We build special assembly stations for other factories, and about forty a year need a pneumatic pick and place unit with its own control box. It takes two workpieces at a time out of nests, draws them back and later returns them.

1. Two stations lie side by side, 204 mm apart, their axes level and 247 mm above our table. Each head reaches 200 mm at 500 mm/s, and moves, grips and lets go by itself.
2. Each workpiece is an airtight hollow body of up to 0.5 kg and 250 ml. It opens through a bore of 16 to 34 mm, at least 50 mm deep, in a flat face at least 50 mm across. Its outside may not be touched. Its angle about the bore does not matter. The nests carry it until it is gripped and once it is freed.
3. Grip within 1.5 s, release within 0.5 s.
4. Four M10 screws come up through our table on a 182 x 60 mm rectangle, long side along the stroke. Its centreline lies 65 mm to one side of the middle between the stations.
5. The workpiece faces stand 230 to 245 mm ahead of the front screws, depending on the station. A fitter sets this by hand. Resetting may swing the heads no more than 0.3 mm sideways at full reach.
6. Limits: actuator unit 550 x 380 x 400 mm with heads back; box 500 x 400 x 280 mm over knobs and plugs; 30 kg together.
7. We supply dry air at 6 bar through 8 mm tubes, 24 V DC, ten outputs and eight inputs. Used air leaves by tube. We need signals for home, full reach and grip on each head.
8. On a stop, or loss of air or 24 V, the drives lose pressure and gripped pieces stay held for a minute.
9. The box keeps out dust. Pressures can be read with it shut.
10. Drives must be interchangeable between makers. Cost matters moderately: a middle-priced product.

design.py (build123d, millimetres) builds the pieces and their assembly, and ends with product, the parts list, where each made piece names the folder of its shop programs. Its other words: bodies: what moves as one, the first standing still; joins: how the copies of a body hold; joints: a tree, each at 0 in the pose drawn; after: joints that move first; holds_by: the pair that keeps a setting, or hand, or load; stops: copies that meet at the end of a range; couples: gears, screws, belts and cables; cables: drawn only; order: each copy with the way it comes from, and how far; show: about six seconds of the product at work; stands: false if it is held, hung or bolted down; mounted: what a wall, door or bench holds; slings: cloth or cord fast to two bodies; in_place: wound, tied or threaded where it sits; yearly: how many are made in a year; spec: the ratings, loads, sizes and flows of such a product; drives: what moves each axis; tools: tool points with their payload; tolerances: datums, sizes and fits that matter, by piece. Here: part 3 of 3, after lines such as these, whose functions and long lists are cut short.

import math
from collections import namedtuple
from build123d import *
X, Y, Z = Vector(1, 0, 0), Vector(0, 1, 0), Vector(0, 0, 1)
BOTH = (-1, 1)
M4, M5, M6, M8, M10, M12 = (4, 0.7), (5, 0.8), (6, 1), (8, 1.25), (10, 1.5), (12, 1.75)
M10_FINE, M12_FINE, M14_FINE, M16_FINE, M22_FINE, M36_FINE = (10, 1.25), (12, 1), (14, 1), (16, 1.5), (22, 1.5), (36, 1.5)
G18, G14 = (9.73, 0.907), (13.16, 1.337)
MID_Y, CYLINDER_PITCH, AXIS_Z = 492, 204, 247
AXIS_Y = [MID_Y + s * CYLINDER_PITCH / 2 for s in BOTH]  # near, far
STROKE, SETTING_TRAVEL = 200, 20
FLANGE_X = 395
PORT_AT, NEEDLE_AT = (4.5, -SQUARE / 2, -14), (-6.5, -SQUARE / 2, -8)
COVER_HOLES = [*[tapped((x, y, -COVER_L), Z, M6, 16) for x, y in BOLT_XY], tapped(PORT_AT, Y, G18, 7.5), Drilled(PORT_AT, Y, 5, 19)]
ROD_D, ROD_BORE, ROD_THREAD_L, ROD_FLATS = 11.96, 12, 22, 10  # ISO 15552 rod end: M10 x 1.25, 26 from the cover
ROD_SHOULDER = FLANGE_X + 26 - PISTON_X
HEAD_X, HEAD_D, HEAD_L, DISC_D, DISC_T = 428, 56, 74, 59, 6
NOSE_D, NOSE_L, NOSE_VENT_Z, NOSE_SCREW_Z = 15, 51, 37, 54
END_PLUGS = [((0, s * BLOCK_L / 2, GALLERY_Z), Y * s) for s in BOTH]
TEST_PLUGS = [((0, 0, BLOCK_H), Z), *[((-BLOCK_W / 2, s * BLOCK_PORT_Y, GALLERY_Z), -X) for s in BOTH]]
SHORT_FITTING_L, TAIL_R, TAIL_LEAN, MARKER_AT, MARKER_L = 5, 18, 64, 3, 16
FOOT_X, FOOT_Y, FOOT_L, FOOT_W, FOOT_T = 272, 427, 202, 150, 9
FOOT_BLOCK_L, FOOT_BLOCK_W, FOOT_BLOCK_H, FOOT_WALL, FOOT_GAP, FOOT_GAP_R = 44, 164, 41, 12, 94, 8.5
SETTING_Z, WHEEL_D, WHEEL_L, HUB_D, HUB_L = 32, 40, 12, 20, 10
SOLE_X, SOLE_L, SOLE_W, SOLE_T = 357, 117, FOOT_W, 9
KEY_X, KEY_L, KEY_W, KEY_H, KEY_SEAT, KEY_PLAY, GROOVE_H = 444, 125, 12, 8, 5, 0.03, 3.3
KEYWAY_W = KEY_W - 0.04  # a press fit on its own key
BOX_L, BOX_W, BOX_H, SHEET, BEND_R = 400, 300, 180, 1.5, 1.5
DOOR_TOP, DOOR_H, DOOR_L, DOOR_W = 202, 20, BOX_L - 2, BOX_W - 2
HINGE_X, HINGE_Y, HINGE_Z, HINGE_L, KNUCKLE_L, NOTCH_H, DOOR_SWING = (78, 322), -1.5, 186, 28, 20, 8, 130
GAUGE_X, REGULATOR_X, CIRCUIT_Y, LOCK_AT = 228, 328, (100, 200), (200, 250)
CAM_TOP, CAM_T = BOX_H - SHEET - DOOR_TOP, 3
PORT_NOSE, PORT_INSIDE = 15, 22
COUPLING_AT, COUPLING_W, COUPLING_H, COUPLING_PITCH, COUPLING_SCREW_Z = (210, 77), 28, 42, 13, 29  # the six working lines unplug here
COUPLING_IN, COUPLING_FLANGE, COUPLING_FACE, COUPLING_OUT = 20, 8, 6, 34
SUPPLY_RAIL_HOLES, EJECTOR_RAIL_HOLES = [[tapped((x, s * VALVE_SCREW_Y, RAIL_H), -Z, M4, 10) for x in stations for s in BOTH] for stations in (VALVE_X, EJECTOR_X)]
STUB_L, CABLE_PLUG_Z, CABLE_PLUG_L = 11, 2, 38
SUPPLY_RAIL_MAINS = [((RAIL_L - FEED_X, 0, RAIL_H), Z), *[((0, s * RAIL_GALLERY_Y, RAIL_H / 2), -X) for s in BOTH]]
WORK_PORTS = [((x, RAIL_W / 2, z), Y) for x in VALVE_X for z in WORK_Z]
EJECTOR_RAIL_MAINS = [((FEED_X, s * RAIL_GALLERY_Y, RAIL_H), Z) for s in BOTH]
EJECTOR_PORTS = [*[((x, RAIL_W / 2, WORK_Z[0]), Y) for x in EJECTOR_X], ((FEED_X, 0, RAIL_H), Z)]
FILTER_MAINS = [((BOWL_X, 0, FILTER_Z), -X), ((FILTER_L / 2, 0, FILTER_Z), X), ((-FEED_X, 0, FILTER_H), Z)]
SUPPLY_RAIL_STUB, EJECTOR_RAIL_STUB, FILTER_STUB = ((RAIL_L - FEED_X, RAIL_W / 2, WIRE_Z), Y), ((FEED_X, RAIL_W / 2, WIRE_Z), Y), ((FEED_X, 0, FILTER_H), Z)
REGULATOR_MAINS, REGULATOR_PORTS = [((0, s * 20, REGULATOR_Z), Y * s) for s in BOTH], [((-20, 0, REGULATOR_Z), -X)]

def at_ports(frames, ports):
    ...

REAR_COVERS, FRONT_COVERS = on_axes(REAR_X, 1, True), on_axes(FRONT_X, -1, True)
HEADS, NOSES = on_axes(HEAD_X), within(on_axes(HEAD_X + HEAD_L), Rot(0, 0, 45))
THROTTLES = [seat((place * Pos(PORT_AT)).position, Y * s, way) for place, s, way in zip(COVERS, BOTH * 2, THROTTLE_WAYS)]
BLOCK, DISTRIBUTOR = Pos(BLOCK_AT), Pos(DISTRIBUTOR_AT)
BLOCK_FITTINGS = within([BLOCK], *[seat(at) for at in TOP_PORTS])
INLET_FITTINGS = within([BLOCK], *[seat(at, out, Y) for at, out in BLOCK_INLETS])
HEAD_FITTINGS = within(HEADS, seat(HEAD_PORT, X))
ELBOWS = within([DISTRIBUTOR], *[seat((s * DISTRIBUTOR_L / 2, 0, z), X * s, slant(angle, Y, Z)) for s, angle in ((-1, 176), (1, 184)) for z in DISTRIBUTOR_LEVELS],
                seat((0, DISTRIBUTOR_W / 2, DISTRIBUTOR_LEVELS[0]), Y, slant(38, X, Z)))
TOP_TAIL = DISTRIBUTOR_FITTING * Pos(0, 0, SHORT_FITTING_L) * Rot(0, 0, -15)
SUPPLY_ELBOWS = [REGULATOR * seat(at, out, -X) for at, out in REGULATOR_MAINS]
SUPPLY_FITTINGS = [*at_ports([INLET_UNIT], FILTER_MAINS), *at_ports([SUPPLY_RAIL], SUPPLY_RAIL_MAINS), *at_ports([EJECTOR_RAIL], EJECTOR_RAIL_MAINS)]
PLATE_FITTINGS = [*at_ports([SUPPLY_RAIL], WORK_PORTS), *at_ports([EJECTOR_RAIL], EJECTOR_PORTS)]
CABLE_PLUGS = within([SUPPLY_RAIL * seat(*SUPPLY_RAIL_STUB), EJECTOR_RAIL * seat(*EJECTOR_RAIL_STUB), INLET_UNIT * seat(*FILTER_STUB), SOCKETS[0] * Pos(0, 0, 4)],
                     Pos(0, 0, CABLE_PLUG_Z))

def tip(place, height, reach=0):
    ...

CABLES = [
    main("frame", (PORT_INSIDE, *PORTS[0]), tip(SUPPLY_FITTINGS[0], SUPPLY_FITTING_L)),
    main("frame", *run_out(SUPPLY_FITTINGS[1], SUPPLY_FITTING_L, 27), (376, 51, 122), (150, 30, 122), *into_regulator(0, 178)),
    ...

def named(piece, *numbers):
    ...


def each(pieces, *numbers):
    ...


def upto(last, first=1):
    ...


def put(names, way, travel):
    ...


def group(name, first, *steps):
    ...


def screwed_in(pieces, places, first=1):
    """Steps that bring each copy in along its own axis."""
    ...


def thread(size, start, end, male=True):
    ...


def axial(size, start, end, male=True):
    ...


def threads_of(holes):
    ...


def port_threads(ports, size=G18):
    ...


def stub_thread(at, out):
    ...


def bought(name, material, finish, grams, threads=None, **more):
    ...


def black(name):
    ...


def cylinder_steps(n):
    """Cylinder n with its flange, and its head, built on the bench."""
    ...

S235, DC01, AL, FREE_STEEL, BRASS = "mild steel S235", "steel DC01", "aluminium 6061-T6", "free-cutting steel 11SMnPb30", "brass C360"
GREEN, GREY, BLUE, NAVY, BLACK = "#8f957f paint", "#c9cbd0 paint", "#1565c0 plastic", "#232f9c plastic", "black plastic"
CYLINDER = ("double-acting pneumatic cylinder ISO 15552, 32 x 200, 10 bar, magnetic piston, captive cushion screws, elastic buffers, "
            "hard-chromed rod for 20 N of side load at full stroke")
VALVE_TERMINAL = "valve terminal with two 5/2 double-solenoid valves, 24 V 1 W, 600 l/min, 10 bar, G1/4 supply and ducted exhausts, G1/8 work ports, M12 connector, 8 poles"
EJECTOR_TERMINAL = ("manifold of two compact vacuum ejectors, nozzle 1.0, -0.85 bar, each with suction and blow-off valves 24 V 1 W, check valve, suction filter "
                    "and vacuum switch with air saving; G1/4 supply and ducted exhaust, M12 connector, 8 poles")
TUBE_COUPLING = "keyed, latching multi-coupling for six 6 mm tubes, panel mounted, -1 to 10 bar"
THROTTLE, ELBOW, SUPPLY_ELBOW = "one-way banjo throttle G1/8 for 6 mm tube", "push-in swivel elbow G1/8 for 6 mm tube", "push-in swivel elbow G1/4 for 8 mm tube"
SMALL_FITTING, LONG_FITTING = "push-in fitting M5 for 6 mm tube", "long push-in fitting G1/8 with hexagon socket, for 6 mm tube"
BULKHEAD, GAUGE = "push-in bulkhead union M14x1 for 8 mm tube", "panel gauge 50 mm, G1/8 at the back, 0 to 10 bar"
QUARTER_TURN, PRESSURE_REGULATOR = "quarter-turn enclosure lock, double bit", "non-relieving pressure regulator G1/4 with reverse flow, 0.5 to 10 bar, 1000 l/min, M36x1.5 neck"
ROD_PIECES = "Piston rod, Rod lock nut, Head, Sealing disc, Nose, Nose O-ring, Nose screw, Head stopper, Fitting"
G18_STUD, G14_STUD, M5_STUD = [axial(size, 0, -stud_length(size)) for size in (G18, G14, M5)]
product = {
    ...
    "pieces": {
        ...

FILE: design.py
        "Rear cover": bought(CYLINDER, "aluminium A380", "aluminium", 135, threads_of(COVER_HOLES)),
        "Front cover": bought(CYLINDER, "aluminium A380", "aluminium", 165, threads_of(COVER_HOLES)),
        "Piston rod": bought(CYLINDER, "steel C45", "chrome", 300, axial(M10_FINE, ROD_SHOULDER, ROD_SHOULDER + ROD_THREAD_L)),
        "Guide key": bought("parallel key DIN 6885 A 12x8x125", "steel C45", "steel", 92),
        "Clamp washer": bought("hardened washer 8.4x20x3", "steel C45", "blackened steel", 6),
        "Foot screw": black("ISO10642 M8x20"), "Clamp screw": black("ISO4762 M8x20"), "Frame screw": black("ISO4762 M8x20"), "Flange screw": black("ISO4762 M8x20"),
        "Flange washer": black("ISO7089 M8"), "Cylinder screw": black("ISO4762 M6x16"), "Clip screw": black("ISO4762 M6x16"), "Block screw": black("ISO4762 M5x16"),
        "Nose screw": black("ISO4026 M8x16"), "Head stopper": black("ISO4026 M6x4"), "Small clip screw": black("ISO4762 M4x6"), "Frame dowel": {"bought": "ISO2338 6x16"},
        "Plate screw": {"bought": "ISO7380 M6x10"}, "Cam screw": {"bought": "ISO7380 M6x8"}, "Rod lock nut": {"bought": "ISO4035 M10x1.25"},
        "Coupling screw": {"bought": "ISO4762 M4x10"}, "Rail screw": {"bought": "ISO4762 M4x10"}, "Valve screw": {"bought": "ISO4762 M4x35"},
        "Clinch nut": {"bought": "CLINCH M4"}, "Standoff": {"bought": "STANDOFF M6x12"},
        "Wheel pin": bought("slotted spring pin ISO 8752 4x20", "spring steel", "blackened steel", 1.2), "Setting clip": {"bought": "DIN6799 9"},
        "Hinge pin": bought("hinge pin 3x28 with a knurled end", FREE_STEEL, "zinc steel", 1.5),
        "Nose O-ring": {"bought": "ORING 9.5x1.5"},
        "Reed switch": bought("drop-in reed position switch for a cylinder's T-slot, 24 V 0.1 A, with clamp screw and LED", "PA6", "#c8822c plastic", 3),
        "Switch plug": bought("sealed in-line plug and socket, 2 poles, keyed, 60 V 3 A", "PA6", "dark grey plastic", 2),
        "Switch clip": bought("clip for a position switch on a lobed cylinder barrel, with grub screw", AL, "aluminium", 5),
        "Lead splitter": bought("moulded Y-splitter with two keyed 2-pole sockets, 60 V 3 A", "PA6", "dark grey plastic", 4),
        "Rear throttle stem": bought(THROTTLE, BRASS, "brass", 18, G18_STUD),
        "Front throttle stem": bought(THROTTLE, BRASS, "brass", 15, G18_STUD),
        "Throttle banjo": bought(THROTTLE, "PA6", BLACK, 4),
        "Throttle collet": bought(THROTTLE, "acetal (POM)", NAVY, 0.2),
        "Elbow": bought(ELBOW, "PA6", BLACK, 12, G18_STUD),
        "Elbow collet": bought(ELBOW, "acetal (POM)", NAVY, 0.2),
        "Supply elbow": bought(SUPPLY_ELBOW, "PA6", BLACK, 22, G14_STUD),
        "Supply elbow collet": bought(SUPPLY_ELBOW, "acetal (POM)", NAVY, 0.3),
        "Supply fitting": bought("push-in fitting G1/4 with hexagon socket, for 8 mm tube", BRASS, "nickel", 19, G14_STUD),
        "Long fitting": bought(LONG_FITTING, BRASS, "nickel", 18, G18_STUD),
        "Long fitting collet": bought(LONG_FITTING, "acetal (POM)", NAVY, 0.2),
        "Block fitting": bought(SMALL_FITTING, BRASS, "brass", 5, M5_STUD),
        "Block collet": bought(SMALL_FITTING, "acetal (POM)", NAVY, 0.2),
        "Fitting": bought("push-in fitting G1/8 with hexagon socket, for 6 mm tube", BRASS, "nickel", 12, G18_STUD),
        "Gauge elbow": bought("push-in elbow, female G1/8, for 6 mm tube", BRASS, "nickel", 18, axial(G18, 0, 8, False)),
        "Port plug": bought("blanking screw G1/8 with sealing ring", FREE_STEEL, "#6d6c68 paint", 6, G18_STUD),
        "Short fitting": bought("short push-in fitting G1/8 for 6 mm tube", BRASS, "nickel", 7, G18_STUD),
        "Bent tail": bought("polyurethane tube 6x4, cut to 54", "TPU", "#2f8fdc plastic", 1),
        "Straight tail": bought("polyurethane tube 6x4, cut to 49", "TPU", "#2f8fdc plastic", 1),
        "Small marker": bought("clip-on marker tag for 6 mm tube", "PVC", "white plastic", 0.2, flexible=True),
        "Port tail": bought("polyurethane tube 8x6, cut to 49", "TPU", BLUE, 1.3),
        "Tube marker": bought("clip-on marker for 8 mm tube", "PVC", "white plastic", 0.5, flexible=True),
        "Cable tie": bought("cable tie 3.6x250", "PA6", BLACK, 1.2, flexible=True),
        "Tube clip": bought("saddle clip for two 6 mm tubes and a lead", DC01, "zinc steel", 5),
        "Head tube clip": bought("P-clip for 6 mm tube, M4", DC01, "zinc steel", 4),
        "Loom tie": bought("cable tie 4.8x160", "PA6", BLACK, 1.2, flexible=True),
        "Bulkhead": bought(BULKHEAD, BRASS, "brass", 38, axial(M14_FINE, 0, -PORT_INSIDE)),
        "Bulkhead collet": bought(BULKHEAD, "acetal (POM)", NAVY, 0.3),
        "Bulkhead nut": bought("panel nut M14x1", BRASS, "brass", 3, axial(M14_FINE, 0, 4, False)),
        "Tube coupling socket": bought(TUBE_COUPLING, "PBT-GF30", BLACK, 60,
                                       [thread(M4, (0, s * COUPLING_SCREW_Z, -SHEET), (0, s * COUPLING_SCREW_Z, -SHEET - COUPLING_FLANGE), False) for s in BOTH]),
        "Tube coupling plug": bought(TUBE_COUPLING, "PBT-GF30", BLACK, 45),
        "Sensor socket": bought("M12 panel connector, 8 poles, keyed, 30 V 2 A", BRASS, "nickel", 22, axial(M16_FINE, 0, -12) + stub_thread((0, 0, 4), Z)),
        "Host socket": bought("M16 panel connector, 19 poles, keyed, 60 V 3 A", BRASS, "nickel", 26, axial(M16_FINE, 0, -12)),
        "Cable plug": bought("moulded M12 cable plug, 8 poles, keyed, 30 V 2 A", "PA6", BLACK, 14, axial(M12_FINE, 0, STUB_L - CABLE_PLUG_Z, False)),
        "Terminal strip": bought("spring terminal strip, 19 poles, 1.5 mm2, with fixing flanges", "PA6", "grey plastic", 70),
        "Socket nut": bought("panel nut M16x1.5", BRASS, "nickel", 3, axial(M16_FINE, 0, 3, False)),
        "Legend holder": bought("self-adhesive legend holder 52x18", "ABS", BLACK, 3),
        "Supply rail": bought(VALVE_TERMINAL, AL, "aluminium", 380,
                              port_threads(SUPPLY_RAIL_MAINS, G14) + port_threads(WORK_PORTS) + stub_thread(*SUPPLY_RAIL_STUB) + threads_of(SUPPLY_RAIL_HOLES)),
        "Cylinder valve": bought(VALVE_TERMINAL, AL, "aluminium", 140),
        "Ejector rail": bought(EJECTOR_TERMINAL, AL, "aluminium", 380,
                               port_threads(EJECTOR_RAIL_MAINS, G14) + port_threads(EJECTOR_PORTS) + stub_thread(*EJECTOR_RAIL_STUB) + threads_of(EJECTOR_RAIL_HOLES)),
        "Vacuum ejector": bought(EJECTOR_TERMINAL, AL, "#1c1c1e anodised", 160),
        "Inlet unit": bought("soft-start and dump valve G1/4, solenoid 24 V 2 W, vented when off, with 40 micron strainer, 10 bar, M12 connector, 8 poles", "zinc", "dark grey paint", 480,
                             port_threads(FILTER_MAINS, G14) + stub_thread(*FILTER_STUB)),
        "Hinge leaf": bought("weld-on enclosure hinge, frame part", S235, GREY, 10),
        "Hinge fork": bought("weld-on enclosure hinge, door part", S235, GREY, 8),
        "Rope stud": bought("weld stud ISO 13918 PT M6x10", S235, "zinc steel", 2, axial(M6, 1, 10)), "Rope nut": {"bought": "ISO4032 M6"},
        "Check rope": bought("braided HMPE cord 2 mm, 4 kN, 521 between two loops", "cord", "dark grey plastic", 2),
        "Lock housing": bought(QUARTER_TURN, "PA6-GF30", BLACK, 14, axial(M22_FINE, 0, -18)),
        "Lock spindle": bought(QUARTER_TURN, "zinc", "chrome", 26, axial(M6, CAM_TOP - CAM_T + 0.2, CAM_TOP + 8, False)),
        "Lock nut": bought("panel nut M22x1.5", FREE_STEEL, "zinc steel", 9, axial(M22_FINE, 0, 5, False)),
        "Lock cam": bought("cam 40 mm for a quarter-turn lock, square 8", S235, "zinc steel", 14),
        "Gauge case": bought(GAUGE, "stainless steel 304", "chrome", 95, axial(G18, -22, -37)),
        "Gauge dial": bought(GAUGE, AL, "white paint", 3),
        "Gauge pointer": bought(GAUGE, AL, "black paint", 0.2),
        "Gauge window": bought(GAUGE, "acrylic", "clear", 3),
        "Gauge clamp": bought("U-clamp for a 50 mm panel gauge", DC01, "zinc steel", 20),
        "Gauge nut": bought("panel nut G1/8", BRASS, "brass", 3, axial(G18, 0, 3.5, False)),
        "Regulator": bought(PRESSURE_REGULATOR, "zinc", "dark grey paint", 330, axial(M36_FINE, -SHEET, 8) + port_threads(REGULATOR_MAINS, G14) + port_threads(REGULATOR_PORTS)),
        "Regulator knob": bought(PRESSURE_REGULATOR, "acetal (POM)", "#1470d8 plastic", 20),
        "Ring nut": bought("regulator ring nut M36x1.5", "PA6-GF30", BLACK, 4, axial(M36_FINE, 0, 8.2, False)),
    },
    "bodies": {
        "frame": ["Foot plate-1", "Shell-1"],
        "pedestal": [
            *each("Sole, Web, Tongue, Cross member, Tube clip, Clip screw, Frame plate, Manifold block, Distributor, Short fitting, Bent tail, Straight tail, Cable tie, Loom tie, Switch clip", 1),
            *each("Pedestal plate, Upright, Frame dowel, Flange, Cylinder barrel, Rear cover, Front cover, Lead splitter, Switch plug, Rear throttle stem, Front throttle stem, "
                  "Block screw, Block fitting, Block collet, Long fitting, Long fitting collet", 1, 2),
            *each("Frame screw, Flange washer, Flange screw, Throttle banjo, Throttle collet, Head tube clip, Small clip screw, Reed switch", *upto(4)),
            *named("Cylinder screw", *upto(8)), *named("Port plug", *upto(7)), *named("Small marker", *upto(3)), *each("Elbow, Elbow collet", *upto(5))],
        "near rod": each(ROD_PIECES, 1),
        "far rod": each(ROD_PIECES, 2),
        "setting screw": each("Setting screw, Thumb wheel, Wheel pin, Setting clip", 1),
        "door": [*each("Door, Door gasket, Lock housing, Lock nut, Regulator, Ring nut", 1), "Fitting-3", *each("Supply elbow, Supply elbow collet", 1, 2),
                 *each("Legend holder, Legend card", *upto(3)),
                 *each("Hinge fork, Hinge pin, Gauge case, Gauge dial, Gauge pointer, Gauge window, Gauge clamp, Gauge nut, Gauge elbow", 1, 2), *each("Rope stud, Rope nut", 2)],
        "lock": each("Lock spindle, Lock cam, Cam screw", 1),
        "knob": ["Regulator knob-1"],
    },
    "joins": [
        # MIG fillet welds on the pedestal, TIG seams on the box
        *[[a, b, "weld"] for a, b in (("Web-1", "Sole-1"), ("Tongue-1", "Web-1"), ("Port wall-1", "Shell-1"), ("End wall-1", "Shell-1"))],
        ["Rope stud-1", "Port wall-1", "weld"], ["Rope stud-2", "Door-1", "weld"],  # by capacitor discharge, which leaves the outside unmarked
        *[["Check rope-1", stud, "tie"] for stud in named("Rope stud", 1, 2)],
        *[[f"{a}-{n}", b, "weld"] for n in (1, 2) for a, b in (("Pedestal plate", "Sole-1"), ("Pedestal plate", "Cross member-1"), ("Upright", "Cross member-1"),
                                                              ("Hinge leaf", "Shell-1"), ("Hinge fork", "Door-1"))],
        *[[f"{a}-{n}", f"{b}-{n}", how] for n in (1, 2) for a, b, how in (("Frame dowel", "Upright", "press"), ("Sealing disc", "Head", "glue"))],
        # The pin holds by its knurl, and the switch by a lug that its screw turns under the slot's lips; neither is drawn
        *[[f"{a}-{n}", f"{b}-{n}", how] for n in (1, 2) for a, b, how in (("Hinge pin", "Hinge fork", "press"), ("Reed switch", "Cylinder barrel", "clamp"))],
        ["Reed switch-4", "Cylinder barrel-2", "clamp"], ["Reed switch-3", "Switch clip-1", "clamp"], ["Switch clip-1", "Cylinder barrel-1", "clamp"],
        ["Wheel pin-1", "Thumb wheel-1", "press"], ["Wheel pin-1", "Setting screw-1", "press"], ["Guide key-1", "Foot plate-1", "press"],
        ["Cable tie-1", "Cylinder barrel-2", "tie"], ["Cable tie-1", "Elbow-4", "tie"],
        ["Small marker-1", "Bent tail-1", "clamp"], *[[f"Tube marker-{n}", f"Port tail-{n}", "clamp"] for n in upto(6)],
        # Collets are captive in their fittings, and their claws grip the tubes
        ["Bent tail-1", "Short fitting-1", "press"], ["Straight tail-1", "Elbow-5", "press"], *[[f"Port tail-{n}", f"Bulkhead-{n}", "press"] for n in upto(6)],
        *[[f"{piece} collet-{n}", f"{piece}-{n}", "press"] for piece, count in (("Elbow", 5), ("Supply elbow", 2), ("Bulkhead", 6)) for n in upto(count)],
        *[[f"Gauge {piece}-{n}", f"Gauge case-{n}", "press"] for piece in ("window", "pointer") for n in (1, 2)],
        *[[copy, "Shell-1", "press"] for copy in named("Standoff", *upto(4))],
        *[[copy, "Mounting plate-1", "press"] for copy in named("Clinch nut", *upto(8))],
        *[[f"Legend holder-{n}", "Door-1" if n <= 3 else "Port wall-1", "glue"] for n in upto(11)],
        *[[f"Legend card-{n}", f"Legend holder-{n}", "glue"] for n in upto(11)],
        ["Door gasket-1", "Door-1", "glue"], ["Loom tie-1", "Pedestal plate-1", "tie"],
    ],
    "joints": [
        {"name": "setting", "type": "slide", "on": "frame", "moves": "pedestal", "at": [KEY_X, FOOT_Y, FOOT_T], "axis": [1, 0, 0], "range": [0, SETTING_TRAVEL],
         "holds_by": ["Clamp washer-2", "Sole-1"]},  # the two clamp screws are slackened first
        *[{"name": f"A{n}", "type": "slide", "on": "pedestal", "moves": body, "at": [FLANGE_X, AXIS_Y[n - 1], AXIS_Z], "axis": [1, 0, 0], "range": [0, STROKE]}
          for n, body in ((1, "near rod"), (2, "far rod"))],
        {"name": "thumb wheel", "type": "hinge", "on": "frame", "moves": "setting screw", "at": [FOOT_X + FOOT_WALL / 2, FOOT_Y, SETTING_Z], "axis": [-1, 0, 0],
         "range": [0, 360 * SETTING_TRAVEL / M12[1]]},
        {"name": "door", "type": "hinge", "on": "frame", "moves": "door", "at": [BOX_L / 2, HINGE_Y, HINGE_Z], "axis": [1, 0, 0], "range": [0, DOOR_SWING],
         "after": {"lock": 90}, "holds_by": "hand"},
        {"name": "lock", "type": "hinge", "on": "door", "moves": "lock", "at": [*LOCK_AT, DOOR_TOP], "axis": [0, 0, 1], "range": [0, 90]},
        {"name": "pressure", "type": "hinge", "on": "door", "moves": "knob", "at": [REGULATOR_X, CIRCUIT_Y[0], DOOR_TOP + 20], "axis": [0, 0, -1],
         "range": [-5 * 360, 3 * 360], "holds_by": ["Regulator-1", "Regulator knob-1"]},  # the knob is pulled to turn and pushed to lock
    ],
    "couples": [{"follows": "setting", "drive": "thumb wheel", "ratio": M12[1] / 360, "between": ["Web-1", "Setting screw-1"]}],
    "slings": [["Check rope-1", "frame", "door"]],
    "stops": [
        *[{"joint": f"A{n}", "at": at, "between": [f"Piston rod-{n}", f"{end} cover-{n}"]} for n in (1, 2) for at, end in ((0, "Rear"), (STROKE, "Front"))],
        *[{"joint": "setting", "at": at, "between": ["Sole-1", "Clamp screw-1"]} for at in (0, SETTING_TRAVEL)],
        *[{"joint": "lock", "at": at, "between": ["Lock cam-1", "Lock housing-1"]} for at in (0, 90)],
    ],
    # At 6 bar: peak is pressure times area going out, rated a tenth less for friction. Going back, A1 and A2 give 415 N
    "drives": [{"joint": f"A{n}", "by": [f"Cylinder barrel-{n}", f"Piston rod-{n}"], "rated": 434, "peak": 482, "speed": 500} for n in (1, 2)],
    "tools": [{"on": f"Nose-{n}", "at": [HEAD_X + HEAD_L + NOSE_L, AXIS_Y[n - 1], AXIS_Z], "payload_kg": 0.5} for n in (1, 2)],
    "cables": CABLES,
    "order": [
        {"put": ["Foot plate-1"]}, put("Foot block-1", Z, 10), put(named("Foot screw", *upto(4)), -Z, 25),
        group("pedestal", "Sole-1", put(named("Pedestal plate", 1, 2), Z, 10), put("Web-1", -X, 15), put("Tongue-1", -X, 10), put("Cross member-1", Z, 10), put(named("Upright", 1, 2), Z, 10)),
        put("Guide key-1", Z, 10), put("@pedestal", Z, 50), put(named("Clamp washer", 1, 2), Z, 10), put(named("Clamp screw", 1, 2), Z, 25),
        put("Thumb wheel-1", Z, 45), put("Setting screw-1", -X, 130), put("Wheel pin-1", Z, 30), put("Setting clip-1", Z, 20),
        put("Tube clip-1", Z, 10), put("Clip screw-1", Z, 20), put(named("Frame dowel", 1, 2), -X, 15), put("Frame plate-1", -X, 10), put(named("Frame screw", *upto(4)), -X, 25),
        put(named("Head tube clip", *upto(4)), X, 10), put(named("Small clip screw", *upto(4)), X, 10),
        group("manifold", "Manifold block-1", *screwed_in("Port plug", at_ports([BLOCK], END_PLUGS + TEST_PLUGS)),
              *screwed_in("Block fitting, Block collet", BLOCK_FITTINGS), *screwed_in("Long fitting, Long fitting collet", INLET_FITTINGS)),
        put("@manifold", Z, 30), put(named("Block screw", 1, 2), X, 20),
        *cylinder_steps(1), put("Switch clip-1", Y, 15), *cylinder_steps(2),
        group("distributor", "Distributor-1", put(named("Port plug", 6, 7), -Y, 8), *screwed_in("Elbow, Elbow collet", ELBOWS), put("Short fitting-1", Z, 8),
              put("Bent tail-1", Z, 12), put("Straight tail-1", Plane(ELBOWS[4]).x_dir, 16), put("Small marker-1", Plane(TOP_TAIL * Rot(0, TAIL_LEAN, 0)).z_dir, 30)),
        put(named("Small marker", 2, 3), -X, 20),
        put("@distributor", Z, 15), {"put": ["Cable tie-1"], "in_place": "tied"},

        group("inlet", "Inlet unit-1", *screwed_in("Supply fitting", SUPPLY_FITTINGS[:3])),
        group("valves", ["Supply rail-1", *named("Cylinder valve", 1, 2)], put(named("Valve screw", *upto(4)), Z, 40),
              *screwed_in("Supply fitting", SUPPLY_FITTINGS[3:6], 4), *screwed_in("Fitting", PLATE_FITTINGS[:4], 4)),
        group("ejectors", ["Ejector rail-1", *named("Vacuum ejector", 1, 2)], put(named("Valve screw", *upto(8, 5)), Z, 70),
              *screwed_in("Supply fitting", SUPPLY_FITTINGS[6:], 7), *screwed_in("Fitting", PLATE_FITTINGS[4:], 8)),
        group("valve plate", "Mounting plate-1", put(named("Clinch nut", *upto(8)), -Z, 5), *[put(unit, Z, 10) for unit in ("@inlet", "@valves", "@ejectors", "Terminal strip-1")],
              put(named("Rail screw", *upto(8)), Z, 15), *screwed_in("Cable plug", CABLE_PLUGS[:3])),
        group("door", "Door-1", put(named("Hinge fork", 1, 2), -Z, 25), put("Rope stud-2", -Z, 25), put("Rope nut-2", -Z, 25), put("Door gasket-1", -Z, 25),
              put(each("Lock housing, Lock spindle", 1), Z, 35), *[put(copy, -Z, 35) for copy in each("Lock nut, Lock cam, Cam screw", 1)],
              *[put(each("Gauge case, Gauge dial, Gauge pointer, Gauge window", n), Z, 45) for n in (1, 2)],
              *[put(named(piece, 1, 2), -Z, 45) for piece in ("Gauge clamp", "Gauge nut", "Gauge elbow")],
              put(each("Regulator, Regulator knob", 1), -Z, 70), put("Ring nut-1", Z, 55), *screwed_in("Supply elbow, Supply elbow collet", SUPPLY_ELBOWS), put("Fitting-3", -X, 8),
              *[put(named(piece, *upto(3)), Z, 8) for piece in ("Legend holder", "Legend card")]),
        group("control box", "Shell-1", put(named("Standoff", *upto(4)), -Z, 15), put("Port wall-1", -X, 25), put("End wall-1", X, 25), put(named("Hinge leaf", 1, 2), Z, 20),
              *[{"put": [copy], "path": [[30, 0, 0], [0, 0, BOX_H]]} for copy in each("Rope stud, Rope nut", 1)],
              *[put(each("Bulkhead, Bulkhead collet", n), -X, 30) for n in upto(6)], put(named("Bulkhead nut", *upto(6)), X, 25),
              put(each("Sensor socket, Host socket", 1), Y, 15),
              *[{"put": [copy], "path": [[0, -30, 0], [0, 0, BOX_H]]} for copy in ("Tube coupling socket-1", *named("Socket nut", 1, 2))], put(named("Coupling screw", 1, 2), Y, 15),
              *[put(named(piece, *upto(11, 4)), -X, 8) for piece in ("Legend holder", "Legend card")],
              *[put(named(piece, *upto(6)), -X, 35) for piece in ("Port tail", "Tube marker")],
              put("@valve plate", Z, 200), put(named("Plate screw", *upto(4)), Z, 12),
              {"put": ["@door"], "path": [[0, -9, 0], [0, 0, 70]]}, put(named("Hinge pin", 1, 2), -X, 32),
              {"put": ["Check rope-1"], "in_place": "tied"}),  # with the door open; the nuts are then run down on its loops
        put("@control box", -Y, 50), put("Tube coupling plug-1", Y, 15), put("Cable plug-4", Y, 12), put("Switch plug-1", Z, 10), put("Switch plug-2", Y, 10),
        put(named("Lead splitter", 1, 2), -X, 10),
        {"put": ["Loom tie-1"], "in_place": "tied"},  # tubes and leads are laid last, and the tie is drawn up round them
    ],
    "show": [
        {"move": {"A1": STROKE, "A2": STROKE}, "seconds": 0.8}, {"move": {"A1": STROKE, "A2": STROKE}, "seconds": 1.2}, {"move": {"A1": 0, "A2": 0}, "seconds": 0.8},
        *[{"move": {axis: to}, "seconds": seconds} for axis in ("A1", "A2") for to, seconds in ((STROKE, 0.7), (STROKE, 0.3), (0, 0.7))],
    ],
    # The flanks of groove and keyway are placed from the width of their own key
    "tolerances": {"Sole": {"general": "ISO 2768-mK", "features": [{"at": [KEY_X - SOLE_X, s * (KEY_W + KEY_PLAY) / 2, GROOVE_H / 2], "place": 0.01} for s in BOTH]},
                   "Foot plate": {"general": "ISO 2768-mK", "features": [{"at": [KEY_X - FOOT_X, s * KEYWAY_W / 2, FOOT_T - KEY_SEAT / 2], "place": 0.01} for s in BOTH]}},
    "stands": False,
    "mounted": ["Foot plate-1", "Shell-1"],
    "spec": {
        "grams": 26800, "volts": 24,
        "loads": [*[{"in": copy, "bar": 6} for copy in (*named("Cylinder barrel", 1, 2), *each("Manifold block, Supply rail, Ejector rail", 1))],
                  *[{"joint": f"A{n}", "newtons": 482} for n in (1, 2)]],
        "flows": [*[{"of": "air", "bar": 6, "in": list(tip(throttle, -2, 0)), "out": list(tip(cover, PORT_AT[2], 7.5)), "bore": 4} for throttle, cover in zip(THROTTLES[2:], FRONT_COVERS)],
                  *[{"of": "air", "bar": 6, "in": list(tip(throttle, -2, 0)), "out": list(tip(cover, PORT_AT[2], 7.5)), "open": {f"A{n}": STROKE}, "bore": 4}
                    for n, (throttle, cover) in enumerate(zip(THROTTLES, REAR_COVERS), 1)],
                  *[{"of": "air", "bar": -0.8, "in": list(tip(top, -2)), "out": list(tip(back, -2)), "bore": 2} for top, back in zip(BLOCK_FITTINGS, INLET_FITTINGS)],
                  *[{"of": "air", "bar": -0.8, "in": list(tip(nose, NOSE_VENT_Z - 5)), "out": list(tip(fitting, -2)), "bore": 2} for nose, fitting in zip(NOSES, HEAD_FITTINGS)]],
    },
}
